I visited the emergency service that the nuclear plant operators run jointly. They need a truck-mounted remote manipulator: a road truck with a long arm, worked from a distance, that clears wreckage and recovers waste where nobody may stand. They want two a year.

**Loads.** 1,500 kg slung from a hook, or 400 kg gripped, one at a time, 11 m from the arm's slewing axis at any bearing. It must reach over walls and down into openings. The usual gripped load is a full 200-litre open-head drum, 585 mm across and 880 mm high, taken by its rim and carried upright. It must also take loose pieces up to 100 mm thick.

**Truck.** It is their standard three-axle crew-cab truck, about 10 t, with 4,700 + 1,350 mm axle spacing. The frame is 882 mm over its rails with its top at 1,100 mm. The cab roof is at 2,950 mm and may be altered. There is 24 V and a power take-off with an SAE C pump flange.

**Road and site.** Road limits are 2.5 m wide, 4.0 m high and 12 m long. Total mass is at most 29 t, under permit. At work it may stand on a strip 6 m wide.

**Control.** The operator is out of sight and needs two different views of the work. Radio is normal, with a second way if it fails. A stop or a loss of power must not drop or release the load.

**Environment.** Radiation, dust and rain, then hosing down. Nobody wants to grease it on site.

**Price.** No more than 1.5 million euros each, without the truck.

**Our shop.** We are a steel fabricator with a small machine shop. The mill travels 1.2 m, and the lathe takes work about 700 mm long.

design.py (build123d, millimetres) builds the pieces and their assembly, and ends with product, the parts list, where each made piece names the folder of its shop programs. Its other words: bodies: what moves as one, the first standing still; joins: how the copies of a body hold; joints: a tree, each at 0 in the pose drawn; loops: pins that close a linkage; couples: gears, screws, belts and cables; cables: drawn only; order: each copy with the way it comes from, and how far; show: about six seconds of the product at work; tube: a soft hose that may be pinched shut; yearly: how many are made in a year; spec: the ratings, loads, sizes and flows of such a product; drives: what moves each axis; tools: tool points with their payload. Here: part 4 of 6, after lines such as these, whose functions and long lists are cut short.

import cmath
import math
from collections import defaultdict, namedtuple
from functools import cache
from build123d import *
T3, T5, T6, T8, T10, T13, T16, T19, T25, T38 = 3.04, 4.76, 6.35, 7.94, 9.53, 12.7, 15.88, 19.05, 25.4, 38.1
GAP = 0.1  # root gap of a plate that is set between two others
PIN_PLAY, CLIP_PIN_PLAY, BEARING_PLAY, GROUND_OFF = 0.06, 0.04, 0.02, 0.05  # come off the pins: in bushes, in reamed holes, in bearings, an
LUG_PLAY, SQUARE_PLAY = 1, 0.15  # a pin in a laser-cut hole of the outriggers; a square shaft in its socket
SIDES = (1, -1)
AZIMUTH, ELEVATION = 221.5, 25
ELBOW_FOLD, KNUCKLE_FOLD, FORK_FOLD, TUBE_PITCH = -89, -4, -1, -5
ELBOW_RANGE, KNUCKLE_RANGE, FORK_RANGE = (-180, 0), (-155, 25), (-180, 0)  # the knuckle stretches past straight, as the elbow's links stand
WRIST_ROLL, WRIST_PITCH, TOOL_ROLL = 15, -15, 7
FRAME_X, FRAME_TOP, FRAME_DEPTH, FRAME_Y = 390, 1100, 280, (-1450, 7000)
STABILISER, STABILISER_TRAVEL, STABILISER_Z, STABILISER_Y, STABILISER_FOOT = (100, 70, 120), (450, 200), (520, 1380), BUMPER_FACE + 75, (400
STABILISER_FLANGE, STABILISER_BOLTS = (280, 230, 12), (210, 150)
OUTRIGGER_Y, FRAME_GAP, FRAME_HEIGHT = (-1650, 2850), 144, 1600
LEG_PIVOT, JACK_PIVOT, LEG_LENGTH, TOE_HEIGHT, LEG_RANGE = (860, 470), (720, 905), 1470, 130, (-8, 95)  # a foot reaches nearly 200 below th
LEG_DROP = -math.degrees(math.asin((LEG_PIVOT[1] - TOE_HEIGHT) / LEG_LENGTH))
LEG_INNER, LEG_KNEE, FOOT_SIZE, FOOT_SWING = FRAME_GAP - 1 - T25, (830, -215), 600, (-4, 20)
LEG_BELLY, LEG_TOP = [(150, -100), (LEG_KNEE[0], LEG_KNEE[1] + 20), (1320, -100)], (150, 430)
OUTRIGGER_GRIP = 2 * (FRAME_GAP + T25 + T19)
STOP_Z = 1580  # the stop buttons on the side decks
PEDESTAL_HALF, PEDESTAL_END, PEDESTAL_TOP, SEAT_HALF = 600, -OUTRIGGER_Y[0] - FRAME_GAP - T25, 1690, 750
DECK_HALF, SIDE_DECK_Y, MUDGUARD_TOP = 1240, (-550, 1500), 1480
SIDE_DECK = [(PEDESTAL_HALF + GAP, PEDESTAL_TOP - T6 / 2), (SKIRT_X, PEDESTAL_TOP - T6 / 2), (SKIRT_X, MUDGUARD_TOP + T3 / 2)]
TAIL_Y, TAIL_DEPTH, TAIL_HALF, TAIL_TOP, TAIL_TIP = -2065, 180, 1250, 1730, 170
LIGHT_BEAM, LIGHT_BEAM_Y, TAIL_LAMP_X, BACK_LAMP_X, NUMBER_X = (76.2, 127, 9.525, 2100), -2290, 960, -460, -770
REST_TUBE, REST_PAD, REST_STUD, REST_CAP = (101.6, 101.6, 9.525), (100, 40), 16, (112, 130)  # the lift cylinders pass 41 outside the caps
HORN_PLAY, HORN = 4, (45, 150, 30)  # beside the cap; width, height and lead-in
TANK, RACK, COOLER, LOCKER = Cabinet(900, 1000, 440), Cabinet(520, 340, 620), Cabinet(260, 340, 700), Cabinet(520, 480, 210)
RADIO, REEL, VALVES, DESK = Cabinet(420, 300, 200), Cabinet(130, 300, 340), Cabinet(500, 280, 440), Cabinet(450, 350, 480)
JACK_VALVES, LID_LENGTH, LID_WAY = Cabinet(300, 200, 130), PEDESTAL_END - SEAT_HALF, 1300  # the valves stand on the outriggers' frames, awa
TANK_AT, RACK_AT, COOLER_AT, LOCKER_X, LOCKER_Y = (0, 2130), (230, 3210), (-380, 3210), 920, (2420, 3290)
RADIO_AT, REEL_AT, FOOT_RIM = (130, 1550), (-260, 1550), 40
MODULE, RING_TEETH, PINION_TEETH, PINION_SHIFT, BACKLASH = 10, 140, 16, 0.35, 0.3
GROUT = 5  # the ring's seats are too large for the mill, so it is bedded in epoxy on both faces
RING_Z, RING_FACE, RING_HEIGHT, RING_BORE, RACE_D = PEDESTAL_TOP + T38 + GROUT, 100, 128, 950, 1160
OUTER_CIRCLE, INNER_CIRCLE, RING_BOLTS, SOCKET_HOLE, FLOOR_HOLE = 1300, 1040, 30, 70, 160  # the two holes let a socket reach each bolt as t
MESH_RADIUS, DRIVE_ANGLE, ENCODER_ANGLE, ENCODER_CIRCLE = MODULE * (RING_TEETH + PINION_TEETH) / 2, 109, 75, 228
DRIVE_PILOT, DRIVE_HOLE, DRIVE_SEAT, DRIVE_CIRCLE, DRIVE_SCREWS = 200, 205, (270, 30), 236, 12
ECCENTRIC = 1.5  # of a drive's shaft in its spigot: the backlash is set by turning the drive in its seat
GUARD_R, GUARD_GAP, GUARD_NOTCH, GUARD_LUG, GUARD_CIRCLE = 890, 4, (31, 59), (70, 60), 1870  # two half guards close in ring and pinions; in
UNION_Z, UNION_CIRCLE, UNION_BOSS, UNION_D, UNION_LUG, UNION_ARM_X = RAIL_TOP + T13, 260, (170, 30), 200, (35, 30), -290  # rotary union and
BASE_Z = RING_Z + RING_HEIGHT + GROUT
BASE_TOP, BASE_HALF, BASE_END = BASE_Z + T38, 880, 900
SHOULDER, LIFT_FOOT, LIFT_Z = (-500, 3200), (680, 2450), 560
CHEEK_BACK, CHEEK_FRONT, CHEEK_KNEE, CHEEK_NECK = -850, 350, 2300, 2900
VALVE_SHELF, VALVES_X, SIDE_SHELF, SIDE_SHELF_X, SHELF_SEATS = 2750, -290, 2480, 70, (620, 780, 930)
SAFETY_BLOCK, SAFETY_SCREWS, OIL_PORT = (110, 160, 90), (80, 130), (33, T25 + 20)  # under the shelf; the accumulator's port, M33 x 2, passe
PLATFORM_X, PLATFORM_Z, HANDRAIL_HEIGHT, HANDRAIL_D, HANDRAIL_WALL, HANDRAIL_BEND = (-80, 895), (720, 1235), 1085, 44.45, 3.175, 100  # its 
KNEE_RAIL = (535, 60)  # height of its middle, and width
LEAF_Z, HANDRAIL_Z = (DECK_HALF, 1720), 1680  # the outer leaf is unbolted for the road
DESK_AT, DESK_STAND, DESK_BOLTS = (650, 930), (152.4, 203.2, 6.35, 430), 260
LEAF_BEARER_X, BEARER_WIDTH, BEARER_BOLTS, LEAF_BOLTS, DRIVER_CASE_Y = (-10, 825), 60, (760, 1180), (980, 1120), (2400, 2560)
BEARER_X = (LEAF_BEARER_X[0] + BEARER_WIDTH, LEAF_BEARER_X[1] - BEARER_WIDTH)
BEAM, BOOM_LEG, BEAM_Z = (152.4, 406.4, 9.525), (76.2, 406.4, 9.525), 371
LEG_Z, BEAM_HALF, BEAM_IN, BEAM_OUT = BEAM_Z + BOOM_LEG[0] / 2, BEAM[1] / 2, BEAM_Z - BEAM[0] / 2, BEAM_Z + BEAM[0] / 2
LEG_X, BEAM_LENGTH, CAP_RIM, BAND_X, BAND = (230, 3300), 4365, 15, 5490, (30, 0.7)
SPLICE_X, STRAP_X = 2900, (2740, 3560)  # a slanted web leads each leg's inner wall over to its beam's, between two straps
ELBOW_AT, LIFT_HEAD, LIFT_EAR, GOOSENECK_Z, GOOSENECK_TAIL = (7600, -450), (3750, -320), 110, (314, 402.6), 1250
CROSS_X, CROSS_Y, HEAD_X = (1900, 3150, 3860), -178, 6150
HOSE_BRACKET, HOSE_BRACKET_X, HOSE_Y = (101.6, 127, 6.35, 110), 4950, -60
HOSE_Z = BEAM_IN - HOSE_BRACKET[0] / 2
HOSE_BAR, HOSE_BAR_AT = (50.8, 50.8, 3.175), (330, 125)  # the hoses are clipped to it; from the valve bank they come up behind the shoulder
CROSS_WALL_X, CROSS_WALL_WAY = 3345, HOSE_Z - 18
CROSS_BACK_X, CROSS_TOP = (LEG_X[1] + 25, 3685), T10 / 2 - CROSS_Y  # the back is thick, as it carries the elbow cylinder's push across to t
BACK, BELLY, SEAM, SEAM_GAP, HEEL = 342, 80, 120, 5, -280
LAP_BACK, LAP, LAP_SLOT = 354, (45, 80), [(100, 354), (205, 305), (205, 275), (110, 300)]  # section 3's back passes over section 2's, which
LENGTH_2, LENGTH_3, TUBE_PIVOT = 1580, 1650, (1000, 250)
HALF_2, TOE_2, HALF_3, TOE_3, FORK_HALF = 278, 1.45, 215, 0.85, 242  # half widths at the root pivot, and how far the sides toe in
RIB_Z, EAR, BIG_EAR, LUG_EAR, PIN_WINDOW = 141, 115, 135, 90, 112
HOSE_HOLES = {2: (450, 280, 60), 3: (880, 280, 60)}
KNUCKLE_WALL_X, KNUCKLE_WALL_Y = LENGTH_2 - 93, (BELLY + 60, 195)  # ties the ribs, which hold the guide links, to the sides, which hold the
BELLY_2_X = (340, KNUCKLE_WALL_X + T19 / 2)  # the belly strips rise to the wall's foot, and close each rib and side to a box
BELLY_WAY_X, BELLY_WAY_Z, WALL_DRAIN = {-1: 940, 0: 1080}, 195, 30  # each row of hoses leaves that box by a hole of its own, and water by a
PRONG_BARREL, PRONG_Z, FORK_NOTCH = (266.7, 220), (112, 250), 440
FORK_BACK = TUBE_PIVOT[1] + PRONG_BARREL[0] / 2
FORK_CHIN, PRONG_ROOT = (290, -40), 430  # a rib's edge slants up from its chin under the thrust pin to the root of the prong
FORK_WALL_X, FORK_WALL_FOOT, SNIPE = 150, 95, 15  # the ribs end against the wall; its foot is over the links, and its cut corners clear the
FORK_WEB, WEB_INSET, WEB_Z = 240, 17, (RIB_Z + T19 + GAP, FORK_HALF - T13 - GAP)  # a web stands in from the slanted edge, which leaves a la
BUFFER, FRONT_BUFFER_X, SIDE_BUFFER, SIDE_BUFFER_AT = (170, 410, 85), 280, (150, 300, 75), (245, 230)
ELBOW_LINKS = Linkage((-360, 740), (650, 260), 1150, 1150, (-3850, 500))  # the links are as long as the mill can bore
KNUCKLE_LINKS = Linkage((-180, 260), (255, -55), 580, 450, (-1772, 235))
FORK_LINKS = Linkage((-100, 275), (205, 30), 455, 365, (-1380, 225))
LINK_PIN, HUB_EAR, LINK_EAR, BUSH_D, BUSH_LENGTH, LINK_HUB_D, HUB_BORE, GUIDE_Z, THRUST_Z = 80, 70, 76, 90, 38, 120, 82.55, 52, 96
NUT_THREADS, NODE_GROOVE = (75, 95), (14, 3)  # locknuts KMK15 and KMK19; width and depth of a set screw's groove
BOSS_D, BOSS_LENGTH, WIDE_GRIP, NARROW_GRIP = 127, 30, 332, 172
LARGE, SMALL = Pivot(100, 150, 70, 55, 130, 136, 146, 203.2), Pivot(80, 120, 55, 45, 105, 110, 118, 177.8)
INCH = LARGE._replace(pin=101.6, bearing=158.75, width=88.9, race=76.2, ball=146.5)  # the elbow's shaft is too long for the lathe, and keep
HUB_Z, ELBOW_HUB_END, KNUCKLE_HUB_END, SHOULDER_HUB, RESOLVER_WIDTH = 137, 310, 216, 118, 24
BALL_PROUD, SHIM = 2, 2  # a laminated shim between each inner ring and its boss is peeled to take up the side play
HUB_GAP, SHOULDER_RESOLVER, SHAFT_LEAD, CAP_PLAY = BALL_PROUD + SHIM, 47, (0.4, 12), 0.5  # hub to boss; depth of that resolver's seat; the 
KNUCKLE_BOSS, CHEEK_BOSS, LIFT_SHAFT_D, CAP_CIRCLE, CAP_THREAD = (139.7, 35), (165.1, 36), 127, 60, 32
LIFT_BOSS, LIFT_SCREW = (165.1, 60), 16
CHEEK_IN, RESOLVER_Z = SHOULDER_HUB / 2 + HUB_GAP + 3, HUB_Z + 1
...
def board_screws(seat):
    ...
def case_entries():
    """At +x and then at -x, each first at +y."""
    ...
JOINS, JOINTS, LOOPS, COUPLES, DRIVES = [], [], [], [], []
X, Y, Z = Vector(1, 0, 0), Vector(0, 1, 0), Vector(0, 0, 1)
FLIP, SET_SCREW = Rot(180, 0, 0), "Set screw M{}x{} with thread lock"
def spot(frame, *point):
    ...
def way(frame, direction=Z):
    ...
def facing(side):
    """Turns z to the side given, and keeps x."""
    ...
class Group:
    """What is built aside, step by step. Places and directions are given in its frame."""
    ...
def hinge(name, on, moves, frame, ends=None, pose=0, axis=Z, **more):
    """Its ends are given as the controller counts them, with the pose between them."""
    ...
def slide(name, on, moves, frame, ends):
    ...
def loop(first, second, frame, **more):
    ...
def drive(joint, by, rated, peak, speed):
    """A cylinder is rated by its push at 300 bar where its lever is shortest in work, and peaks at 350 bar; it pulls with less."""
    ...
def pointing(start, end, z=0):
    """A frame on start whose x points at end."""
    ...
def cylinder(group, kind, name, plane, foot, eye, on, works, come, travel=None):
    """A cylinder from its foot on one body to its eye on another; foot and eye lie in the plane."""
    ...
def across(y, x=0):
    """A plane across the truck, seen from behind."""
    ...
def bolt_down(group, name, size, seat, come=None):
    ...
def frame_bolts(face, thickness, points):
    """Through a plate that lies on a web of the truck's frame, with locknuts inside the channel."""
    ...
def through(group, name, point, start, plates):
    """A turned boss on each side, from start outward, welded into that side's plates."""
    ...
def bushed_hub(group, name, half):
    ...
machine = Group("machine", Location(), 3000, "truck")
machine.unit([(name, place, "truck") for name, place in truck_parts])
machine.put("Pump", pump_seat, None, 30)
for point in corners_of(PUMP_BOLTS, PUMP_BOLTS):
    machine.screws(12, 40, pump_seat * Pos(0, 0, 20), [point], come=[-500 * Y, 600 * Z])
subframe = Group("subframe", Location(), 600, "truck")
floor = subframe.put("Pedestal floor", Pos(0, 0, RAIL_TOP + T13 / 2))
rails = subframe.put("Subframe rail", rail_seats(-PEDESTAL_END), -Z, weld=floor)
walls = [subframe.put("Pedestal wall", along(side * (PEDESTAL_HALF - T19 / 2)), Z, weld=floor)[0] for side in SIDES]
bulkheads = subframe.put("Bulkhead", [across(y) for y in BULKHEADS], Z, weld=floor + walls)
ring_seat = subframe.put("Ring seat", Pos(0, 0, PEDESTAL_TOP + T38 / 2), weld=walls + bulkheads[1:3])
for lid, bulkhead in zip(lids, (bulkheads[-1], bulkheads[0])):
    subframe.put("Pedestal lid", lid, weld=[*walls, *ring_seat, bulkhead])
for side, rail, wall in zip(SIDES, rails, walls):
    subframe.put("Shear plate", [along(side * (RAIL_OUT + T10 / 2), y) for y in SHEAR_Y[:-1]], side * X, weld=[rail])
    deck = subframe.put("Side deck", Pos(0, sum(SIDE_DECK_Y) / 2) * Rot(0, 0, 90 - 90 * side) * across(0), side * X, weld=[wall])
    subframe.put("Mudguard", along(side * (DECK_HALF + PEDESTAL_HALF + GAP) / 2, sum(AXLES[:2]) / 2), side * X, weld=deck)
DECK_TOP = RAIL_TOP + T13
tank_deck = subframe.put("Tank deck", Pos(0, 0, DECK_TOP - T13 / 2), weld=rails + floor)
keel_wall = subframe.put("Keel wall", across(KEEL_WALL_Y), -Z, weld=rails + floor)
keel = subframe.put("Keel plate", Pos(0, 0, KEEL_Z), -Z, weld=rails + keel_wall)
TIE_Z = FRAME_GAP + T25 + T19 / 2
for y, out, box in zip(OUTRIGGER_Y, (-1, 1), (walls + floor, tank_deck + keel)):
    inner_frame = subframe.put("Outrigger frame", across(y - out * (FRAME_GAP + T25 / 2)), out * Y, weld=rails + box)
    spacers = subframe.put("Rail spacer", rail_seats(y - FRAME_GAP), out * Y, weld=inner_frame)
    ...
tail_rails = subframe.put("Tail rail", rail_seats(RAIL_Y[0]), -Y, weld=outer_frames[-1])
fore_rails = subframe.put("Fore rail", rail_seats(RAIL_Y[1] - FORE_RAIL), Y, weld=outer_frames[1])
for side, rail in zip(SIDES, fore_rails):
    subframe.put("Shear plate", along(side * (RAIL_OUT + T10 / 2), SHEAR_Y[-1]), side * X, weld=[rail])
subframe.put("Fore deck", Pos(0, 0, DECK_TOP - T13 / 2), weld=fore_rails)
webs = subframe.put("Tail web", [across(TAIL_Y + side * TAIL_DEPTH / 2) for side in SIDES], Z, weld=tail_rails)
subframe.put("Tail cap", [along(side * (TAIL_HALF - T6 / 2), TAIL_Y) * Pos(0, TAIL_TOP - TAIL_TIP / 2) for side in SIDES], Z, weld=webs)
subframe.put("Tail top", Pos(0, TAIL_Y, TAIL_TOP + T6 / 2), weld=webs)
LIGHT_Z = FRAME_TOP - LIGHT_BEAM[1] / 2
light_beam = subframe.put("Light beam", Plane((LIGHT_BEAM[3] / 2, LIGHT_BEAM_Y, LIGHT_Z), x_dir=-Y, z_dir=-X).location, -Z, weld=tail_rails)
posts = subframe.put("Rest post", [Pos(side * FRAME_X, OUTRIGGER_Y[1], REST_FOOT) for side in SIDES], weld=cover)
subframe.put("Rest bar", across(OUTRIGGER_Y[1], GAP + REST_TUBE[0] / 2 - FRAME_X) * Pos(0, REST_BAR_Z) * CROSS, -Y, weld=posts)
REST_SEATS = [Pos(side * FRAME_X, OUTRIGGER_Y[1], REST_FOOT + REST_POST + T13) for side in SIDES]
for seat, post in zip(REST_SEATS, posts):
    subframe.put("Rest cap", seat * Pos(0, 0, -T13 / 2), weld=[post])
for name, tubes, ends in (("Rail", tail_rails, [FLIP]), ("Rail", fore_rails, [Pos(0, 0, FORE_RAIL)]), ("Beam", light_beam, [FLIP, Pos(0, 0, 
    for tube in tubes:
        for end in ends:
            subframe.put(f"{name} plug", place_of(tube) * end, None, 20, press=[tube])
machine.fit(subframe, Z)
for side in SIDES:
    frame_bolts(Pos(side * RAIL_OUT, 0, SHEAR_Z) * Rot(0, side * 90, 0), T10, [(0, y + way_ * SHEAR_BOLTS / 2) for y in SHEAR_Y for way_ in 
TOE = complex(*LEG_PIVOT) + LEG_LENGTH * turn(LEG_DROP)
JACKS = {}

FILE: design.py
for end, y in zip(("rear", "front"), OUTRIGGER_Y):
    ties = {side: machine.put("Frame tie", across(y + side * TIE_Z) * Pos(0, LEG_PIVOT[1]), side * Y, 30)[0] for side in SIDES}
    for hand, side in zip(("right", "left"), SIDES):
        name, plane = f"{end} {hand} outrigger", Pos(0, y) * Rot(0, 0, 90 - 90 * side) * across(0)
        rearward = facing(side if end == "rear" else -side)  # pins go in from behind at the rear, and from ahead at the front
        leg = Group(name, plane * Pos(*LEG_PIVOT) * Rot(0, 0, LEG_DROP), 400)
        hub, press_bushes = bushed_hub(leg, "Leg hub", FRAME_GAP - 1)
        cheeks = [leg.put("Leg side", Pos(0, 0, way_ * (LEG_INNER + T25 / 2)), way_ * Z, weld=hub)[0] for way_ in SIDES]
        leg.put("Leg belly", Pos(), -Y, weld=cheeks)
        leg.put("Leg top", Pos(sum(LEG_TOP) / 2, 75) * LEVEL, weld=cheeks)
        press_bushes()
        machine.fit(leg, side * X, 500)
        machine.pin("Outrigger pin", plane * Pos(*LEG_PIVOT) * rearward, OUTRIGGER_GRIP, host=ties[-1 if end == "rear" else 1])
        foot = Group(f"{end} {hand} foot", plane * Pos(*xy(TOE)), 200)
        sole = foot.put("Foot plate", Pos(0, T25 / 2 - TOE_HEIGHT) * LEVEL)
        for way_ in SIDES:
            lug = foot.put("Foot lug", Pos(0, 0, way_ * (FRAME_GAP + T25 / 2)), Y, weld=sole)
            foot.put("Pin collar", Pos(0, 0, way_ * TIE_Z), way_ * Z, weld=lug)
        machine.fit(foot, side * X, 700)
        jack = cylinder(machine, "Jack", f"{end} {hand} jack", plane, complex(*JACK_PIVOT), TOE, "truck", name, (side * X + 0.3 * Z).normalized(), 1200)
        machine.pin("Outrigger pin", plane * Pos(*JACK_PIVOT) * rearward, OUTRIGGER_GRIP)
        machine.pin("Outrigger pin", foot.frame * rearward, OUTRIGGER_GRIP + LUG_PLAY, body=name, floats=True)  # its nut is locked short of the foot
        hinge(name, "truck", name, leg.frame, LEG_RANGE)
        hinge(foot.name, name, foot.name, foot.frame, FOOT_SWING, holds_by="load", after={name: 40})  # it swings freely once it is off the ground
        drive(name, jack, 274000, 320000, 5)
        JACKS[end, side] = f"{end} {hand} jack barrel", plane * pointing(complex(*JACK_PIVOT), TOE)

# The stabiliser goes down last, until its pressure switch closes. With 1.25 times the rated load at full reach over the cab it carries 43 kN
stabiliser_at = Pos(0, STABILISER_Y)
stabiliser = machine.unit([("Stabiliser barrel", stabiliser_at, "truck"), ("Stabiliser rod", stabiliser_at, "stabiliser")], Y, 300)
frame_bolts(bumper_seat(), STABILISER_FLANGE[2], corners_of(*STABILISER_BOLTS))
slide("stabiliser", "truck", "stabiliser", stabiliser_at * CROSS, (-STABILISER_TRAVEL[0], STABILISER_TRAVEL[1]))
drive("stabiliser", stabiliser, 63000, 78000, 30)  # its valve limits it to 80 bar, and its holding valve gives at 100, to spare the truck's frame

# What the deck carries

for y in OUTRIGGER_Y:
    bolt_down(machine, "Outrigger valves", JACK_VALVES, Pos(0, y, FRAME_HEIGHT + T13))
bolt_down(machine, "Oil tank", TANK, Pos(*TANK_AT, DECK_TOP))
bolt_down(machine, "Oil cooler", COOLER, Pos(*COOLER_AT, DECK_TOP))
bolt_down(machine, "Control rack", RACK, Pos(*RACK_AT, DECK_TOP))
for side in SIDES:
    for y in LOCKER_Y:
        bolt_down(machine, "Locker", LOCKER, Pos(side * LOCKER_X, y, DECK_TOP))
    machine.put("Stop button", Pos(side * (SIDE_DECK[1][0] + T6 / 2), sum(SIDE_DECK_Y) / 2, STOP_Z) * Rot(0, side * 90, 0), None, 20)
tail = across(TAIL_Y - TAIL_DEPTH / 2 - T13 / 2)
bolt_down(machine, "Radio box", RADIO, tail * Pos(*RADIO_AT))
bolt_down(machine, "Cable reel", REEL, tail * Pos(*REEL_AT))
machine.put("Toothed finger", [tail * Pos(*point, FINGER_THICK / 2) for point in SPARE_FINGERS], None, 100)
machine.put("Clamp disc", [tail * Pos(*point, FINGER_THICK + T5 / 2) for point in SPARE_BOLTS], None, 20)
machine.bolts(8, 55, tail * Pos(0, 0, FINGER_THICK + T5), SPARE_BOLTS)
lights = across(LIGHT_BEAM_Y - LIGHT_BEAM[0] / 2) * Pos(0, LIGHT_Z)
machine.put("Tail lamp", [lights * Pos(side * TAIL_LAMP_X, 0) for side in SIDES], None, 20)
machine.put("Reversing lamp", lights * Pos(BACK_LAMP_X, 0), None, 20)
machine.put("Number plate", lights * Pos(NUMBER_X, 0, T3 / 2), None, 20)
machine.bolts(8, 12, lights * Pos(0, 0, T3), [(x, 0) for x in light_studs()[3:]])
machine.put("Rest pad", REST_SEATS, None, 30)

# Slewing ring and turret

PLAN = Rot(0, 0, AZIMUTH)
BOOM = PLAN * Rot(90, 0, 0)
machine.lay("Lower grout", Pos(0, 0, RING_Z - GROUT / 2), "poured", glue=ring_seat)
ring_gear, inner_ring = machine.unit([("Slewing ring gear", Pos(0, 0, RING_Z), "truck"), ("Slewing ring inner", PLAN * Pos(0, 0, RING_Z), "turret")], Z, 300)
machine.bolts(24, 140, Pos(0, 0, RING_Z + RING_FACE), polar(OUTER_CIRCLE, RING_BOLTS))
for hand, side in zip(("right", "left"), SIDES):
    guard = Group(f"{hand} gear guard", Rot(0, 0, 90 - 90 * side), 60, "truck")
    skirt = guard.put("Gear guard", Pos())
    feet = [Rot(0, 0, way_ * 45) * Pos(GUARD_CIRCLE / 2, 0, PEDESTAL_TOP + T38) for way_ in SIDES]
    guard.put("Guard lug", [foot * Pos(0, 0, T8 / 2) for foot in feet], Z, weld=skirt)
    machine.fit(guard, Z, 300)
machine.bolts(10, 25, Pos(0, 0, PEDESTAL_TOP + T38 + T8), polar(GUARD_CIRCLE, 4, 45))
machine.unit([("Union stator", Pos(0, 0, UNION_Z), "truck"), ("Union rotor", PLAN * Pos(0, 0, UNION_Z), "turret")], Z, 600)
machine.bolts(12, 30, Pos(0, 0, UNION_Z + 20), polar(UNION_CIRCLE, 6))
machine.lay("Upper grout", PLAN * Pos(0, 0, BASE_Z - GROUT / 2), "poured", "turret", glue=[inner_ring])

turret = Group("turret", BOOM, 600)
base = turret.put("Turret base", Pos(0, BASE_Z + T38 / 2) * LEVEL)
turret.put("Platform bearer", [Pos(x, BASE_Z + T38 / 2) * LEVEL for x in BEARER_X], Z, weld=base)
turret.put("Drive seat", [Pos(0, BASE_TOP) * LEVEL * drive_seat_at(side) for side in SIDES], weld=base)
front = turret.put("Turret front", Pos(CHEEK_FRONT + T13 / 2, 0) * CROSS, Y, weld=base)
back = turret.put("Turret back", Pos(CHEEK_BACK - T13 / 2, 0) * CROSS, Y, weld=base)
inner, outer, lugs = {}, {}, {}
for side in SIDES:
    inner[side], = turret.put("Inner cheek", Pos(0, 0, side * (LEG_Z - CHEEK_IN - T25 / 2)), Y, weld=base + front + back)
    turret.put("Cheek boss", Pos(*SHOULDER) * facing(side) * Pos(0, 0, LEG_Z - SHOULDER_HUB / 2 - HUB_GAP - CHEEK_BOSS[1]), None, 50, weld=[inner[side]])
    outer[side], = turret.put("Outer cheek", Pos(0, 0, side * (LEG_Z + CHEEK_IN + T25 / 2)), Y, weld=base + front + back)
through(turret, "Cheek boss", SHOULDER, LEG_Z + SHOULDER_HUB / 2 + HUB_GAP, [outer])
through(turret, "Pin boss", LIFT_FOOT, LIFT_Z - NARROW_GRIP / 2, [outer])
for side in SIDES:
    lugs[side], = turret.put("Lift foot lug", Pos(0, 0, side * (LIFT_Z + (NARROW_GRIP - BOSS_LENGTH) / 2)), Y, weld=base)
    turret.put("Lift foot web", Pos(LIFT_FOOT[0] - 15, LIFT_FOOT[1] - 110, side * sum(LIFT_WEB_Z) / 2) * LEVEL, X, weld=[outer[side], lugs[side]])
through(turret, "Pin boss", LIFT_FOOT, LIFT_Z + NARROW_GRIP / 2 - BOSS_LENGTH, [lugs])
valve_shelf, side_shelf = Pos(0, VALVE_SHELF) * LEVEL * Rot(0, 0, -90), Pos(SIDE_SHELF_X, SIDE_SHELF) * LEVEL * Rot(0, 0, 90)
turret.put("Valve shelf", valve_shelf, X, 1300, weld=back + list(inner.values()))
turret.put("Side shelf", side_shelf, -Z, weld=[outer[-1]])
machine.fit(turret, Z, 500)
for point in polar(INNER_CIRCLE, RING_BOLTS):  # handed down beside the union, through the ring's bore
    seat = PLAN * Pos(*point, RING_Z + 10) * FLIP
    outward = Vector(*spot(seat)[:2]).normalized()
    machine.bolts(24, 160, seat, body="turret", come=[-170 * Z, (190 - INNER_CIRCLE / 2) * outward, 680 * Z, 100 * Vector(way(PLAN, X)) - 190 * outward, 1500 * Z])
machine.put("Union arm", PLAN * Pos(0, 0, BASE_TOP + T10 / 2), None, 50, "turret")
machine.bolts(12, 30, PLAN * Pos(0, 0, BASE_TOP + T10), union_arm_bolts(), body="turret", come=[600 * Z, 1500 * Vector(way(PLAN, X))])
hinge("slew", "truck", "turret", Pos(0, 0, RING_Z), (87.5, 452.5), AZIMUTH)


def meshing(angle):
    """A pinion's place on the turret's base, turned to fit the ring's teeth."""
    bearing = AZIMUTH + angle
    return Pos(*xy(MESH_RADIUS * turn(bearing)), BASE_TOP) * Rot(0, 0, (180 + 180 / PINION_TEETH + bearing * (1 + RING_TEETH / PINION_TEETH)) % 360)


for hand, side in zip(("right", "left"), SIDES):
    name, case, shaft = f"{hand} slew pinion", PLAN * Rot(0, 0, side * DRIVE_ANGLE) * Pos(MESH_RADIUS, 0, BASE_TOP), meshing(side * DRIVE_ANGLE)
    slew_drive = machine.unit([("Slew drive", case, "turret"), ("Slew drive shaft", shaft, name)], Z, 250)
    machine.screws(16, 50, case * Pos(0, ECCENTRIC, DRIVE_SEAT[1] + 22), drive_screws(), body="turret")
    hinge(name, "turret", name, shaft)
    COUPLES.append({"follows": name, "drive": "slew", "ratio": RING_TEETH / PINION_TEETH, "between": [slew_drive[1], ring_gear]})
drive("slew", slew_drive, 60000, 70000, 1.8)  # one drive turns the turret at 150 bar, while the other takes up the backlash
encoder = PLAN * Pos(*mesh_point(ENCODER_ANGLE), BASE_TOP)
_, pinion = machine.unit([("Slew encoder", encoder, "turret"), ("Encoder pinion", meshing(ENCODER_ANGLE), "encoder pinion")], Z, 150)
machine.bolts(10, 25, encoder * Pos(0, 0, 10), polar(ENCODER_CIRCLE, 4), body="turret")
hinge("encoder pinion", "turret", "encoder pinion", encoder)
COUPLES.append({"follows": "encoder pinion", "drive": "slew", "ratio": RING_TEETH / PINION_TEETH, "between": [pinion, ring_gear]})

platform = Group("platform", BOOM * Pos(0, BASE_TOP), 300, "turret")
tread = platform.put("Platform", Pos(0, 0, sum(PLATFORM_Z) / 2))
stand = Pos(DESK_AT[0], T6, DESK_AT[1]) * LEVEL
column = platform.put("Desk stand", stand, weld=tread)
platform.put("Desk plate", stand * Pos(0, 0, DESK_STAND[3] + T10 / 2), weld=column)
desk = stand * Pos(0, 0, DESK_STAND[3] + T10)
platform.put("Control desk", desk)
for point in corners_of(DESK_BOLTS, DESK_BOLTS):
    platform.bolts(10, 25, desk * downward(-T10).location, [point])
platform.put("Stop button", desk * Pos(90, -150, DESK.height), None, 20)
machine.fit(platform, Z, 300)
machine.body = "turret"
for point in [(x, -z) for x in BEARER_X for z in BEARER_BOLTS]:
    machine.bolts(12, 30, BOOM * Pos(0, BASE_TOP + T6) * LEVEL, [point], come=[45 * Z, 1100 * Vector(way(BOOM))])
leaf = Group("platform leaf", platform.frame, 300, "turret")
tread = leaf.put("Platform leaf", Pos(0, 0, sum(LEAF_Z) / 2))
bearers = leaf.put("Leaf bearer", [Pos(x, -T38 / 2) * LEVEL for x in LEAF_BEARER_X], -Y, weld=tread)
handrail = leaf.put("Handrail", Pos(LEAF_BEARER_X[0], 0, HANDRAIL_Z), Y, weld=tread + bearers)
leaf.put("Knee rail", Pos(sum(LEAF_BEARER_X) / 2, KNEE_RAIL[0], HANDRAIL_Z), weld=handrail)
machine.fit(leaf, Vector(way(BOOM)), 400)
for x, side in zip(LEAF_BEARER_X, SIDES[::-1]):
    machine.bolts(16, 100, leaf.frame * Pos(x + side * BEARER_WIDTH / 2, -T38 / 2) * Rot(0, side * 90, 0), [(-side * z, 0) for z in LEAF_BOLTS])
bolt_down(machine, "Valve bank", VALVES, BOOM * valve_shelf * Pos(0, VALVES_X, T13 / 2))
safety_block = BOOM * side_shelf * Pos(SHELF_SEATS[0], 0, -T25 / 2) * FLIP
machine.put("Safety block", safety_block, None, 60)
machine.screws(8, 110, safety_block * Pos(0, 0, SAFETY_BLOCK[2]), corners_of(*SAFETY_SCREWS), come=[-120 * Z, -1200 * Vector(way(BOOM))])
for name, z in zip(("Accumulator", "Pressure filter", "Work lamp"), SHELF_SEATS):
    machine.put(name, BOOM * side_shelf * Pos(z, 0, T25 / 2), None, 60)


CASES, GLAND, PLUG = [], "Cable gland", "Blanking plug"


def electronics(group, name, seat, boards, ends, body):
    """A case with its driver boards and what is screwed into its four entries."""
    case = Group(name, seat, 80, body)
    case.put("Electronics case", Pos())
    CASES.append((body, seat, boards, ends))
    for x in boards:
        board = Pos(x, 0, CASE[2] - CASE_WALL - BOARD_BOSS) * FLIP
        case.put("Driver board", board)
        case.screws(3, 6, board * Pos(0, 0, BOARD_THICK), board_screws(0))
    case.put("Case seal", Pos(0, 0, SEAL_GROOVE[1] - SEAL_CORD / 2), -Z)
    for entry, fitting in zip(case_entries(), ends):
        case.put(fitting, entry, None, 20)
    local = group.frame.inverse() * seat
    group.fit(case, Vector(way(local)), 80)
    group.screws(5, 40, local * Pos(0, 0, CASE[2] - CASE_COUNTERBORE), corners_of(*CASE_SCREWS), body=body)


for number, (y, ends) in enumerate(zip(DRIVER_CASE_Y, ([GLAND, PLUG, GLAND, GLAND], [GLAND, PLUG, PLUG, GLAND])), 1):
    electronics(machine, f"valve driver case {number}", BOOM * Pos(CHEEK_BACK - T13, y) * Rot(0, -90, 0), BOARD_SEATS, ends, "turret")

# The boom

SECTION_1 = BOOM * Pos(*SHOULDER) * Rot(0, 0, ELEVATION)
SECTION_2 = SECTION_1 * Pos(*ELBOW_AT) * Rot(0, 0, ELBOW_FOLD)
SECTION_3 = SECTION_2 * Pos(LENGTH_2, 0) * Rot(0, 0, KNUCKLE_FOLD)
FORK = SECTION_3 * Pos(LENGTH_3, 0) * Rot(0, 0, FORK_FOLD)


def size_of(pivot):
    return {LARGE: "Large", SMALL: "Small", INCH: "Elbow"}[pivot]


def bearing(group, pivot, mouth, hub, pin_body):
    """A spherical plain bearing in the seat whose mouth is given."""
    seat = mouth * Pos(0, 0, BALL_PROUD - pivot.width / 2)
    outer, _ = group.unit([(f"{size_of(pivot)} bearing outer ring", seat, group.body), (f"{size_of(pivot)} bearing inner ring", seat, pin_body)], None, 80)
    JOINS.append([outer, hub, "press"])


def shims(pivot, frame, start, body, come):
    """They are slid in when the section hangs in its fork, before the pin."""
    machine.put(f"{size_of(pivot)} shim", [frame * Pos(0, 0, side * (start + SHIM / 2)) for side in SIDES], Vector(way(frame, come)), 250, body)


def resolver(group, pivot, seat, hub, pin_body):
    """A pancake resolver on the shoulder toward which the pin is driven."""
    stator, rotor = group.unit([(f"{size_of(pivot)} resolver stator", seat, group.body), (f"{size_of(pivot)} resolver rotor", seat, pin_body)], None, 80)
    JOINS.append([stator, hub, "press"])
    return rotor


def hubs_at(group, pivot, point, plates):
    return through(group, "Elbow hub" if pivot is INCH else "Knuckle hub", point, HUB_Z, plates)


def bearings_at(group, pivot, point, hubs, pin_body):
    mouths = {side: Pos(*point) * facing(side) * Pos(0, 0, ELBOW_HUB_END if pivot is INCH else KNUCKLE_HUB_END) for side in SIDES}
    rotor = resolver(group, pivot, Pos(*point, -RESOLVER_Z - RESOLVER_WIDTH), hubs[-1], pin_body)
    for side in SIDES:
        bearing(group, pivot, mouths[side], hubs[side], pin_body)
    return rotor


def node_of(links, fold):
    """Where guide link, thrust link and cylinder meet, from the pivot."""
    guide_pin = complex(*links.guide_pin)
    span = complex(*links.thrust_pin) * turn(fold) - guide_pin
    angle = math.acos((links.guide**2 + abs(span) ** 2 - links.thrust**2) / (2 * links.guide * abs(span)))
    return guide_pin + links.guide * span / abs(span) * cmath.exp(-1j * angle)


def link_pair(name, frame, start):
    """Two plates on a bushed hub."""
    pair = Group(name.lower(), frame, 150)
    hub, press_bushes = bushed_hub(pair, "Link hub", WIDE_GRIP / 2 - BOSS_LENGTH - 1)
    plates = [pair.put(name, Pos(0, 0, side * (start + T38 / 2)), side * Z, weld=hub)[0] for side in SIDES]
    press_bushes()
    return pair, plates


def linkage_cylinder(group, name, links, at, fold, come, travel):
    """The cylinder of a folding joint, from the inner section to the node."""
    return cylinder(group, f"{name} cylinder", f"{name.lower()} cylinder", Pos(*at), complex(*links.foot), node_of(links, fold), group.body, f"{name.lower()} thrust link", come, travel)


def guide_links(group, name, links, at, fold, come, travel):
    """The guide links, which are pinned to the inner section."""
    guide, plates = link_pair(f"{name} guide link", group.frame * Pos(*at) * pointing(complex(*links.guide_pin), node_of(links, fold)), GUIDE_Z)
    for side, plate_ in zip(SIDES, plates):
        guide.put("Bush", Pos(links.guide, 0) * facing(side) * Pos(0, 0, GUIDE_Z), None, 50, press=[plate_])
    group.fit(guide, come, travel)
    group.pin("Link pin", Pos(*shifted(links.guide_pin, at)), WIDE_GRIP)
    hinge(guide.name, group.body, guide.name, guide.frame)


def inner_linkage(group, name, links, at, fold):
    """Guide links and cylinder go into a box section from its belly."""
    guide_links(group, name, links, at, fold, -Y, 600)
    pair = linkage_cylinder(group, name, links, at, fold, -Y, 600)
    group.pin("Link pin", Pos(*shifted(links.foot, at)), WIDE_GRIP)
    return pair


def thrust_links(group, name, links, fold):
    """The thrust links, which are pinned to the outer section."""
    thrust, _ = link_pair(f"{name} thrust link", group.frame * pointing(complex(*links.thrust_pin), node_of(links, fold) * turn(-fold)), THRUST_Z)
    group.fit(thrust, -Y, 600)
    group.pin("Link pin", Pos(*links.thrust_pin), WIDE_GRIP)
    hinge(thrust.name, group.body, thrust.name, thrust.frame)
    return thrust


def close_linkage(name, links, thrust):
    node = thrust.frame * Pos(links.thrust, 0)
    machine.put("Node pin", node, None, 280, thrust.name)
    machine.put(SET_SCREW.format(12, 30), [node * Pos((LINK_PIN - PIN_PLAY) / 2 - NODE_GROOVE[1] + 30, 0, side * (THRUST_Z + T38 / 2)) * CROSS for side in SIDES], None, 40, thrust.name)
    loop(f"{name.lower()} guide link", thrust.name, node)


def cap_ends(frame, half, body):
    for side in SIDES:
        machine.put("Shaft cap", frame * facing(side) * Pos(0, 0, half + T13 / 2), None, 30, body)
        machine.bolts(16, 40, frame * facing(side) * Pos(0, 0, half + T13), polar(CAP_CIRCLE, 3), body)


section_1, LIFT_BOSS_Z = Group("section 1", SECTION_1, 500), BEAM_OUT + T25 - LIFT_BOSS[1]
belly = section_1.put("Cross belly", Pos(0, CROSS_Y) * LEVEL)
beams, splices, hubs, hub_seats, roots, lift_lugs, brackets = {}, {}, {}, {}, {}, {}, {}
for side in SIDES:
    leg = section_1.put("Boom leg", Pos(LEG_X[0], 0, side * LEG_Z) * CROSS, side * Z, weld=belly)
    hub_seats[side] = Pos(0, 0, side * LEG_Z) * facing(-side) * Pos(0, 0, -SHOULDER_HUB / 2)  # its bearing lies inboard
    hubs[side], = section_1.put("Shoulder hub", hub_seats[side], -X)
    for way_ in SIDES:
        roots[side, way_], = section_1.put("Root plate", Pos(0, 0, side * LEG_Z + way_ * (BOOM_LEG[0] + T19) / 2), way_ * Z, 60, weld=leg + [hubs[side]])
    section_1.put("Leg plug", Pos(LEG_X[0], 0, side * LEG_Z) * CROSS * FLIP, [-20 * X, 600 * Y], press=leg)
    beam = beams[side] = section_1.put("Boom beam", Pos(LEG_X[1], 0, side * BEAM_Z) * CROSS, side * Z, weld=leg + belly)
    cap = section_1.put("Beam cap", Pos(LEG_X[1] + BEAM_LENGTH + T13 / 2, 0, side * BEAM_Z) * CROSS, side * Z, weld=beam)
    slant = Pos(SPLICE_X, 0, side * BEAM_Z) * Rot(0, -side * math.degrees(cmath.phase(SPLICE)), 0)
    splices[side] = leg + beam + section_1.put("Splice web", slant * Pos(0, 0, -side * T10 / 2), Y, weld=leg + beam + belly)
    lift_lugs[side], = section_1.put("Lift lug", Pos(0, 0, side * (BEAM_OUT + T25 / 2)), side * Z, weld=beam)
    necks = section_1.put("Gooseneck", [Pos(0, 0, side * (z + T25 / 2)) for z in GOOSENECK_Z], -Y, weld=beam + cap)
    for neck, start in zip(necks, (GOOSENECK_Z[0], GOOSENECK_Z[1] + T25 - CHEEK_BOSS[1])):
        section_1.put("Gooseneck boss", Pos(*ELBOW_AT) * facing(side) * Pos(0, 0, start), None, 200, weld=[neck])
    section_1.put("Lift boss", Pos(*LIFT_HEAD) * Rot(0, 90 - 90 * side, 0) * Pos(0, 0, LIFT_BOSS_Z), None, 200, weld=[lift_lugs[side]])
both_beams = beams[1] + beams[-1]
section_1.put("Hose bar", Pos(*HOSE_BAR_AT, T19 + GAP - BEAM_Z), Y, weld=[roots[side, -side] for side in SIDES])
wall = section_1.put("Cross wall", Pos(CROSS_WALL_X, 0) * CROSS, Y, weld=belly + both_beams)
ribs = {side: section_1.put("Cross rib", Pos(0, 0, side * (NARROW_GRIP - BOSS_LENGTH) / 2), Y, weld=belly + wall)[0] for side in SIDES}
through(section_1, "Pin boss", shifted(ELBOW_LINKS.foot, ELBOW_AT), NARROW_GRIP / 2 - BOSS_LENGTH, [ribs])
section_1.put("Cross back", Pos(0, CROSS_TOP - T25 / 2) * LEVEL, weld=both_beams + wall + list(ribs.values()))
for side in SIDES:
    for way_ in SIDES:
        strap = section_1.put("Splice strap", Pos(0, way_ * (BEAM_HALF + T10 / 2)) * Rot(-90 * side, 0, 0), way_ * Y, weld=splices[side])
    horn = Plane((HORN_X, STRAP_FACE, side * (FRAME_X - REST_CAP[0] / 2 - HORN_PLAY)), x_dir=-side * Z, z_dir=-side * X)
    section_1.put("Rest horn", horn.location, -Y, weld=strap)
head = section_1.put("Head plate", Pos(0, BEAM_HALF + T10 / 2) * LEVEL, weld=both_beams)
ribs = {side: section_1.put("Head rib", Pos(0, 0, side * (WIDE_GRIP - BOSS_LENGTH) / 2), Y, weld=head)[0] for side in SIDES}
section_1.put("Head bridge", Pos(head_bridges()[0], 0) * CROSS, Y, weld=head + list(ribs.values()))
section_1.put("Head wall", Pos(head_bridges()[1], 0) * CROSS, Y, weld=head + both_beams + list(ribs.values()))
through(section_1, "Pin boss", shifted(ELBOW_LINKS.guide_pin, ELBOW_AT), WIDE_GRIP / 2 - BOSS_LENGTH, [ribs])
for side in SIDES:
    brackets[side] = section_1.put("Hose bracket", Pos(HOSE_BRACKET_X, HOSE_Y, side * HOSE_Z) * CROSS, Y, weld=beams[side])
for side in SIDES:
    for end in (FLIP, Pos(0, 0, HOSE_BRACKET[3])):
        section_1.put("Edge trim", Pos(HOSE_BRACKET_X, HOSE_Y, side * HOSE_Z) * CROSS * end, None, 20, glue=brackets[side])
    section_1.put("Wall grommet", Pos(CROSS_WALL_X, HOSE_Y, side * CROSS_WALL_WAY) * CROSS, -X, 20)
    if side < 0:
        shoulder_rotor = resolver(section_1, LARGE, hub_seats[side] * Pos(0, 0, SHOULDER_RESOLVER) * FLIP, hubs[side], "turret")
    bearing(section_1, LARGE, hub_seats[side] * Pos(0, 0, SHOULDER_HUB), hubs[side], "turret")
    section_1.put("Cable gland" if side < 0 else "Blanking plug", hub_seats[side] * SHOULDER_GLAND, [15 * X, 600 * Y])
    section_1.lay("Hose band", Pos(BAND_X, 0, side * BEAM_Z) * Rot(0, side * 90, 0), "tied", clamp=beams[side])
elbow_cylinder = linkage_cylinder(section_1, "Elbow", ELBOW_LINKS, ELBOW_AT, ELBOW_FOLD, Vector(*xy(node_of(ELBOW_LINKS, ELBOW_FOLD) - complex(*ELBOW_LINKS.foot))).normalized(), 3000)
section_1.pin("Foot pin", Pos(*shifted(ELBOW_LINKS.foot, ELBOW_AT)), NARROW_GRIP, come=[(NARROW_GRIP + 20) * Z, 500 * Y])
guide_links(section_1, "Elbow", ELBOW_LINKS, ELBOW_AT, ELBOW_FOLD, Y, 1400)
machine.fit(section_1, Z, 1200)
shims(LARGE, BOOM * Pos(*SHOULDER), LEG_Z - SHOULDER_HUB / 2 - HUB_GAP, "turret", Y)
for side in SIDES:
    pin = machine.pin("Shoulder pin", BOOM * Pos(*SHOULDER, side * LEG_Z) * facing(side), shoulder_grip(), LARGE.pin)
JOINS.append([shoulder_rotor, pin[0], "press"])
lift_eye = complex(*SHOULDER) + complex(*LIFT_HEAD) * turn(ELEVATION)
for hand, side in zip(("left", "right"), SIDES):
    plane = BOOM * Pos(0, 0, side * LIFT_Z)
    lift = cylinder(machine, "Lift cylinder", f"{hand} lift cylinder", plane, complex(*LIFT_FOOT), lift_eye, "turret", "section 1", Vector(way(BOOM, X)), 500)
    machine.pin("Foot pin", plane * Pos(*LIFT_FOOT) * facing(-side), NARROW_GRIP)
lift_head = SECTION_1 * Pos(*LIFT_HEAD)
machine.put("Lift shaft", lift_head, None, 1350, "section 1")
machine.put(SET_SCREW.format(12, 30), [lift_head * Pos(0, (GROUND_OFF - LIFT_SHAFT_D) / 2 - 30, side * (LIFT_BOSS_Z + LIFT_SCREW)) * Rot(90, 0, 0) for side in SIDES], None, 60, "section 1")
cap_ends(lift_head, LIFT_SHAFT_HALF, "section 1")
hinge("shoulder", "turret", "section 1", SECTION_1, (0, 100), ELEVATION)
drive("shoulder", lift, 650000, 760000, 1.5)  # both cylinders together, of which one is named


def side_plane(half, toe, side):
    """The middle of a toed-in side plate."""
    return Pos(0, 0, side * (half - T13 / 2)) * Rot(0, side * toe, 0)


def box_section(group, prefix, back_y, pins, half, toe):
    """A back, two ribs with their pin bosses, and two sides."""
    back = group.put(f"{prefix} back", Pos(0, back_y + T8 / 2) * LEVEL)
    ribs = {side: group.put(f"{prefix} rib", Pos(0, 0, side * (RIB_Z + T19 / 2)), -Y, weld=back)[0] for side in SIDES}
    for pin in pins:
        through(group, "Pin boss", pin, WIDE_GRIP / 2 - BOSS_LENGTH, [ribs])
    sides = {side: group.put(f"{prefix} side", side_plane(half, toe, side), -Y, weld=back)[0] for side in SIDES}
    return ribs, sides


def belly_strips(group, prefix, place, ribs, sides, wall=()):
    for side in SIDES:
        group.put(f"{prefix} belly", place * Rot(-90 * side, 0, 0), -Y, weld=[ribs[side], sides[side], *wall])


section_2 = Group("section 2", SECTION_2, 500)
ribs, sides = box_section(section_2, "Section 2", BACK, pins_of(2), HALF_2, TOE_2)
wall = section_2.put("Section 2 wall", Pos(KNUCKLE_WALL_X + T19 / 2, 0) * CROSS, -Y, weld=[*ribs.values(), *sides.values(), "Section 2 back-1"])
BELLY_2 = pointing(*map(rib_2_edge, BELLY_2_X)) * Pos(-BELLY_2_X[0], -T19 / 2)
belly_strips(section_2, "Section 2", BELLY_2, ribs, sides, wall)
hubs = hubs_at(section_2, INCH, (0, 0), [ribs, sides])
through(section_2, "Knuckle boss", (LENGTH_2, 0), KNUCKLE_HUB_END + HUB_GAP, [sides])
section_2.put("Rib grommet", Pos(*HOSE_HOLES[2][:2], RIB_Z + T19 / 2), -Z, 30)
section_2.put("Rib grommet", [BELLY_2 * Pos(x, 0, side * BELLY_WAY_Z) * LEVEL for side in SIDES for x in BELLY_WAY_X.values()], -Vector(way(BELLY_2, Y)), 30)
rotor = bearings_at(section_2, INCH, (0, 0), hubs, "section 1")
thrust = thrust_links(section_2, "Elbow", ELBOW_LINKS, ELBOW_FOLD)
knuckle_cylinder = inner_linkage(section_2, "Knuckle", KNUCKLE_LINKS, (LENGTH_2, 0), KNUCKLE_FOLD)
machine.fit(section_2, Vector(way(SECTION_1, X)), 1800)
elbow = SECTION_1 * Pos(*ELBOW_AT)
shims(INCH, elbow, ELBOW_HUB_END + BALL_PROUD, "section 1", -Y)
pin = machine.put("Elbow pin", elbow, None, 900, "section 1")
JOINS.append([rotor, pin[0], "press"])

for side in SIDES:
    machine.keeper(elbow * facing(side) * Pos(0, 0, ELBOW_PIN_HALF - CAP_PLAY), INCH.pin, "section 1")
cap_ends(elbow, ELBOW_PIN_HALF, "section 1")
close_linkage("Elbow", ELBOW_LINKS, thrust)
hinge("elbow", "section 1", "section 2", SECTION_2, ELBOW_RANGE, ELBOW_FOLD)
drive("elbow", elbow_cylinder, 174000, 203000, 2)  # here, and at knuckle and fork, the last 15 degrees of the fold are for stowing and give less

section_3 = Group("section 3", SECTION_3, 500)
ribs, sides = box_section(section_3, "Section 3", LAP_BACK, pins_of(3), HALF_3, TOE_3)
belly_strips(section_3, "Section 3", Pos(0, BELLY - T8 / 2), ribs, sides)
root_hubs, tip_hubs = (hubs_at(section_3, SMALL, (x, 0), [ribs, sides]) for x in (0, LENGTH_3))
section_3.put("Rib grommet", Pos(*HOSE_HOLES[3][:2], RIB_Z + T19 / 2), -Z, 30)
section_3.put("Side grommet", side_plane(HALF_3, TOE_3, 1) * Pos(*HOSE_HOLES[3][:2]), None, 30)
knuckle_rotor = bearings_at(section_3, SMALL, (0, 0), root_hubs, "section 2")
fork_rotor = bearings_at(section_3, SMALL, (LENGTH_3, 0), tip_hubs, "fork")
fork_cylinder = inner_linkage(section_3, "Fork", FORK_LINKS, (LENGTH_3, 0), FORK_FOLD)
thrust = thrust_links(section_3, "Knuckle", KNUCKLE_LINKS, KNUCKLE_FOLD)
machine.fit(section_3, Vector(way(SECTION_3, X)), 600)
knuckle = SECTION_2 * Pos(LENGTH_2, 0)
shims(SMALL, knuckle, KNUCKLE_HUB_END + BALL_PROUD, "section 2", -Y)
JOINS.append([knuckle_rotor, *machine.pin("Knuckle pin", knuckle, knuckle_grip(), body="section 2"), "press"])
close_linkage("Knuckle", KNUCKLE_LINKS, thrust)
hinge("knuckle", "section 2", "section 3", SECTION_3, KNUCKLE_RANGE, KNUCKLE_FOLD, after={"elbow": -ELBOW_FOLD})  # folded fully, the fork passes section 1 only when the elbow is straight
drive("knuckle", knuckle_cylinder, 103000, 120000, 3)

fork = Group("fork", FORK, 500)
ribs, sides = box_section(fork, "Fork", FORK_BACK, [FORK_LINKS.thrust_pin], FORK_HALF, 0)
belly_strips(fork, "Fork", Pos(0, 2 * TUBE_PIVOT[1] - FORK_BACK - T8 / 2), ribs, sides)
fork.put("Fork wall", Pos(FORK_WALL_X - T13 / 2, 0) * CROSS, -X, weld=[*ribs.values(), *sides.values(), "Fork back-1"])
chin = pointing(complex(*FORK_CHIN), complex(*prong_end()[0]))
for side in SIDES:
    fork.put("Fork web", chin * Pos(FORK_WEB / 2, WEB_INSET, side * sum(WEB_Z) / 2) * LEVEL, -Y, weld=[ribs[side], sides[side]])
through(fork, "Knuckle boss", (0, 0), KNUCKLE_HUB_END + HUB_GAP, [sides])
prongs = through(fork, "Prong barrel", TUBE_PIVOT, PRONG_Z[0], [ribs, sides])
thrust = thrust_links(fork, "Fork", FORK_LINKS, FORK_FOLD)
for name, size, seat in [("Front buffer", BUFFER, Pos(FRONT_BUFFER_X, FORK_BACK + T8) * LEVEL), *[("Side buffer", SIDE_BUFFER, Pos(*SIDE_BUFFER_AT) * facing(side) * Pos(0, 0, FORK_HALF)) for side in SIDES]]:
    fork.put(name, seat, None, 50)
    fork.screws(8, 16, seat * Pos(0, 0, T8), buffer_screws(size))
machine.fit(fork, Vector(way(FORK, X)), 600)
shims(SMALL, FORK, KNUCKLE_HUB_END + BALL_PROUD, "fork", -Y)
JOINS.append([fork_rotor, *machine.pin("Knuckle pin", FORK, knuckle_grip(), body="fork"), "press"])
close_linkage("Fork", FORK_LINKS, thrust)
hinge("fork", "section 3", "fork", FORK, FORK_RANGE, FORK_FOLD)  # near the full fold the controller keeps wrist and load off the other sections
drive("fork", fork_cylinder, 53000, 62000, 4)

# Wrist and hand

WRIST = FORK * Pos(*TUBE_PIVOT) * Rot(0, 0, TUBE_PITCH)
ROLL = WRIST * Rot(WRIST_ROLL, 0, 0)
PITCH = ROLL * Pos(*PITCH_AT) * Rot(0, 0, WRIST_PITCH)
HAND = PITCH * Pos(0, 0, HAND_Z)
TOOL = HAND * Rot(TOOL_ROLL, 0, 0)
GRIPPER = TOOL * Pos(SPINDLE_END, 0)

tube = Group("tube", WRIST, 300)
shell = tube.put("Wrist tube", CROSS)
tube.put("Tube sleeve", Pos(), weld=shell)
tube.put("Tube cap", Pos(TUBE_X[0] - T6 / 2, 0) * CROSS, -X, weld=shell)
tube.put("Tube flange", Pos(TUBE_X[1] + T19 / 2, 0) * CROSS, weld=shell)
roll_seat = Pos(TUBE_X[1] + T19, 0) * CROSS
roll_actuator = tube.unit([("Roll actuator", roll_seat, "tube"), ("Roll output", Rot(WRIST_ROLL, 0, 0) * roll_seat, "cross housing")], X, 450)
for point in polar(TUBE_CIRCLE, 12, 15):
    tube.screws(12, 35, roll_seat * downward(-T19).location, [point])
machine.fit(tube, Vector(way(WRIST, Y)), 500)
for side in SIDES:
    seat, turned_seat = (frame * facing(side) * Pos(0, 0, PRONG_Z[1]) for frame in (FORK * Pos(*TUBE_PIVOT), WRIST))
    vane_case, _, vane_shaft = machine.unit([("Vane actuator", seat, "fork"), ("Vane valves", seat * Pos(0, 0, 15), "fork"), ("Vane shaft", turned_seat, "tube")], None, 250)
    machine.screws(12, 35, seat * Pos(0, 0, 15), polar(PRONG_CIRCLE, 12), body="fork")
    machine.put("Spring pin", [seat * Pos(*point, 1 - PRONG_PIN_DEPTH) for point in PRONG_PINS], None, 40, "fork", press=[prongs[side], vane_case])
hinge("tube", "fork", "tube", WRIST, (-90, 90), TUBE_PITCH)
drive("tube", [vane_case, vane_shaft], 20000, 23000, 6)  # both actuators together, of which one is named

cross = Group("cross housing", ROLL, 250)
cup = Pos(ROLL_FACE, 0) * CROSS
housing = cross.put("Cross housing", cup)
barrel = Pos(*PITCH_AT, BARREL_Z[1]) * Rot(0, 0, -90) * FLIP
cross.put("Pitch barrel", barrel, Y, weld=housing)
pitch_seat = barrel * Pos(0, 0, PITCH_LENGTH)
pitch_actuator = cross.unit([("Pitch actuator", pitch_seat, "cross housing"), ("Pitch output", pitch_seat * Rot(0, 0, -WRIST_PITCH), "hand")])
cross.screws(10, 30, pitch_seat * Pos(0, 0, 15), PITCH_SCREWS)
cross.put("Pitch valves", barrel * PITCH_PORT, None, 40)
cross.screws(6, 60, barrel * PITCH_PORT * Pos(0, 0, PORT_BLOCK[2]), PORT_SCREWS)
machine.fit(cross, Vector(way(ROLL, X)), 100)
machine.body = "cross housing"
machine.screws(16, 50, ROLL * cup * Pos(0, 0, CROSS_FLOOR), polar(ROLL_CIRCLE, ROLL_SCREWS))
cone = ROLL * cup * Pos(0, 0, CROSS_LENGTH)
machine.put("Hook cone", cone, None, 50)
machine.screws(12, 30, cone * Pos(0, 0, CONE_FLANGE), polar(CONE_CIRCLE, 4, 45))
swivel = WRIST * cup * Pos(0, 0, CROSS_LENGTH + CONE_LENGTH)
plumb = swivel * Pos(0, 0, HOOK_PIN) * Rot(90 + ELEVATION + ELBOW_FOLD + KNUCKLE_FOLD + FORK_FOLD + TUBE_PITCH, 0, 0)
hook_swivel, _ = machine.unit([("Hook swivel", swivel, "cross housing"), ("Load hook", plumb, "hook")], None, 60)
hinge("hook", "cross housing", "hook", plumb, axis=X, slack=True)  # the hoist ring also turns about its stud
hinge("wrist roll", "tube", "cross housing", ROLL * Pos(ROLL_FACE, 0), (-180, 180), WRIST_ROLL, X)
drive("wrist roll", roll_actuator, 7000, 8200, 10)

hand = Group("hand", HAND, 200)
housing = hand.put("Hand housing", Pos(HAND_X[0], 0) * CROSS)
hub_face = Pos(0, 0, PITCH_FACE - HAND_Z)
hub = hand.put("Hand hub", hub_face, -Z, weld=housing)
hand.put("Dowel 16x40", [hub_face * Pos(x, y, -20) for x, y in polar(DOWEL_CIRCLE, 4, 45)], -Z, 30, press=hub)
tool_seat = Pos(HAND_X[1], 0) * CROSS * Rot(0, 0, -90)
tool_actuator = hand.unit([("Tool actuator", tool_seat, "hand"), ("Tool output", Rot(TOOL_ROLL, 0, 0) * Pos(HAND_X[1], 0) * CROSS, "tool")], X, 400)
case = tool_seat * Pos(0, 0, HAND_FLANGE)
hand.put("Gear case", case)
hand.screws(8, 35, case * Pos(0, 0, CASE_FLOOR), HAND_SCREWS)
sensor = case * Pos(SENSE_CENTRES, 0)
sensor_turn = sensor * Rot(0, 0, 180 + 180 / SENSE_TEETH[1] - (TOOL_ROLL + 90) * SENSE_TEETH[0] / SENSE_TEETH[1])
hand.unit([("Tool resolver", sensor, "hand"), ("Tool resolver shaft", sensor_turn, "resolver pinion")], -X, 60)
hand.screws(5, 20, case * Pos(0, 0, CASE_FLOOR), resolver_screws())
sensor_pinion, = hand.put("Resolver pinion", sensor_turn * Pos(0, 0, SENSE_Z), body="resolver pinion")
hand.put(SET_SCREW.format(5, 6), sensor_turn * Pos(0, 0, SENSE_Z) * PINION_SCREW, None, 10, "resolver pinion")
spindle = Group("spindle", TOOL * Pos(SPINDLE_FACE, 0) * CROSS, 50, "tool")
sleeve = spindle.put("Spindle", Pos())
spindle_gear, = spindle.put("Spindle gear", Pos(0, 0, 4), -Z, press=sleeve)
tool_flange = Pos(0, 0, SPINDLE_END - SPINDLE_FACE)
spindle.put("Dowel {}x{}".format(*TOOL_DOWEL), tool_flange * Pos(0, TOOL_CIRCLE / 2, -TOOL_DOWEL[1] / 2), press=sleeve)
torque_pin = spindle.put("Spring pin", tool_flange * Pos(0, -TOOL_CIRCLE / 2, -SPRING_PIN[1] / 2), press=sleeve)
spindle.put("Spring pin", [Pos(*point, -SPRING_PIN[1] / 2) for point in SPRING_PINS], -Z, press=sleeve + tool_actuator[1:])
hand.fit(spindle, X)
hand.screws(12, 120, Rot(TOOL_ROLL, 0, 0) * Pos(SPINDLE_FACE + SPINDLE_FLOOR, 0) * CROSS, polar(SPINDLE_CIRCLE, SPINDLE_SCREWS), body="tool")
hand.put("Case cover", case * Pos(0, 0, CASE_LENGTH - T6 / 2))
hand.screws(5, 16, case * Pos(0, 0, CASE_LENGTH), case_screws())
hinge("wrist pitch", "cross housing", "hand", PITCH, (-100, 100), WRIST_PITCH)
drive("wrist pitch", pitch_actuator, 3600, 4200, 10)
hinge("tool roll", "hand", "tool", TOOL, (-180, 180), TOOL_ROLL, X)
drive("tool roll", tool_actuator, 1700, 2000, 15)
hinge("resolver pinion", "hand", "resolver pinion", HAND * sensor)
COUPLES.append({"follows": "resolver pinion", "drive": "tool roll", "ratio": -SENSE_TEETH[0] / SENSE_TEETH[1], "between": [sensor_pinion, spindle_gear]})
machine.fit(hand, Vector(way(PITCH)), 60)
machine.screws(16, 220, ROLL * pitch_seat * Rot(0, 0, -WRIST_PITCH) * Pos(0, 0, -20), polar(HUB_CIRCLE, 4), body="hand")

# Gripper

gripper = Group("gripper", GRIPPER, 150, "tool")
gripper_body, = gripper.put("Gripper body", Pos(), press=torque_pin)
grip_cylinder = gripper.unit([("Grip cylinder", CROSS, "tool"), ("Grip piston", CROSS, "crosshead")], -X, 80)
machine.fit(gripper, Vector(way(GRIPPER, X)), 260)
machine.screws(8, 35, GRIPPER * Pos(GRIP_FLANGE, 0) * CROSS, polar(TOOL_CIRCLE, 6), body="tool")
outward = Vector(way(GRIPPER, X))
machine.put("Crosshead", GRIPPER * Pos(GRIP_PIVOT_X, 0), outward, 120, "crosshead")
machine.screws(16, 90, GRIPPER * Pos(GRIP_PIVOT_X + CROSSHEAD[0], 0) * CROSS, body="crosshead")
slide("grip", "tool", "crosshead", GRIPPER, [CRANK_ARM * math.sin(math.radians(angle)) for angle in (GRIP_SHUT, GRIP_OPEN)])
drive("grip", grip_cylinder, 73000, 73000, 5)  # its relief valve holds each jaw to 8.4 kN
JAWS = dict(zip(("inner", "outer"), SIDES))  # of a drum's rim


def bushed_link(group, piece, way_, **joins):
    """A crank or link beside the fingers, with a bush in each eye."""
    link = group.put(piece, Pos(0, 0, way_ * LINK_Z), way_ * Z, **joins)
    group.put("Pin bush", [Pos(x, 0, way_ * LINK_Z) for x in (0, GRIP_LINK)], way_ * Z, press=link)


for name, side in JAWS.items():
    jaw = GRIPPER * facing(side) * Pos(GRIP_PIVOT_X, 0)
    crank = Group(f"{name} crank", jaw * Pos(0, CRANK_Y), 40)
    pin = crank.put("Drive pin", Pos(0, -CRANK_ARM))
    for way_ in SIDES:
        bushed_link(crank, "Bell crank", way_, press=pin)
    machine.fit(crank, Vector(way(jaw, Y)), 130)
    machine.clip_pin("Body pin", crank.frame, BODY_GRIP, "tool")
    hinge(crank.name, "tool", crank.name, crank.frame)
    loop("crosshead", crank.name, crank.frame * Pos(0, -CRANK_ARM), type="slot", along=way(jaw, Y))
    for number, way_ in enumerate(SIDES, 1):
        link = Group(f"{name} link {number}", jaw * Pos(0, LINK_Y), 40)
        bushed_link(link, "Finger link", way_)
        machine.fit(link, outward, 60)
        hinge(link.name, "tool", link.name, link.frame * Pos(0, 0, way_ * LINK_Z))
        loop(link.name, f"{name} finger", link.frame * Pos(GRIP_LINK, 0, way_ * LINK_Z))
    machine.clip_pin("Body pin", jaw * Pos(0, LINK_Y), BODY_GRIP, "tool")


def knuckles_of(name):
    return GRIPPER * facing(JAWS[name]) * Pos(GRIP_PIVOT_X + GRIP_LINK, CRANK_Y)


def pin_finger(name):
    body = f"{name} finger"
    for y in (0, LINK_Y - CRANK_Y):
        machine.clip_pin("Finger pin", knuckles_of(name) * Pos(0, y), FINGER_GRIP, body)
    hinge(body, f"{name} crank", body, knuckles_of(name))


machine.put("Finger", knuckles_of("inner"), outward, 60, "inner finger")
pin_finger("inner")
GRIP_POINT = spot(GRIPPER, GRIP_PIVOT_X + GRIP_LINK + FINGER_LENGTH - JAW[0] / 2, 0, 0)

# Camera arms and heads

Arm, ARMS = namedtuple("Arm", "name frame clips strut stay head motor yoke pan tilt"), {}
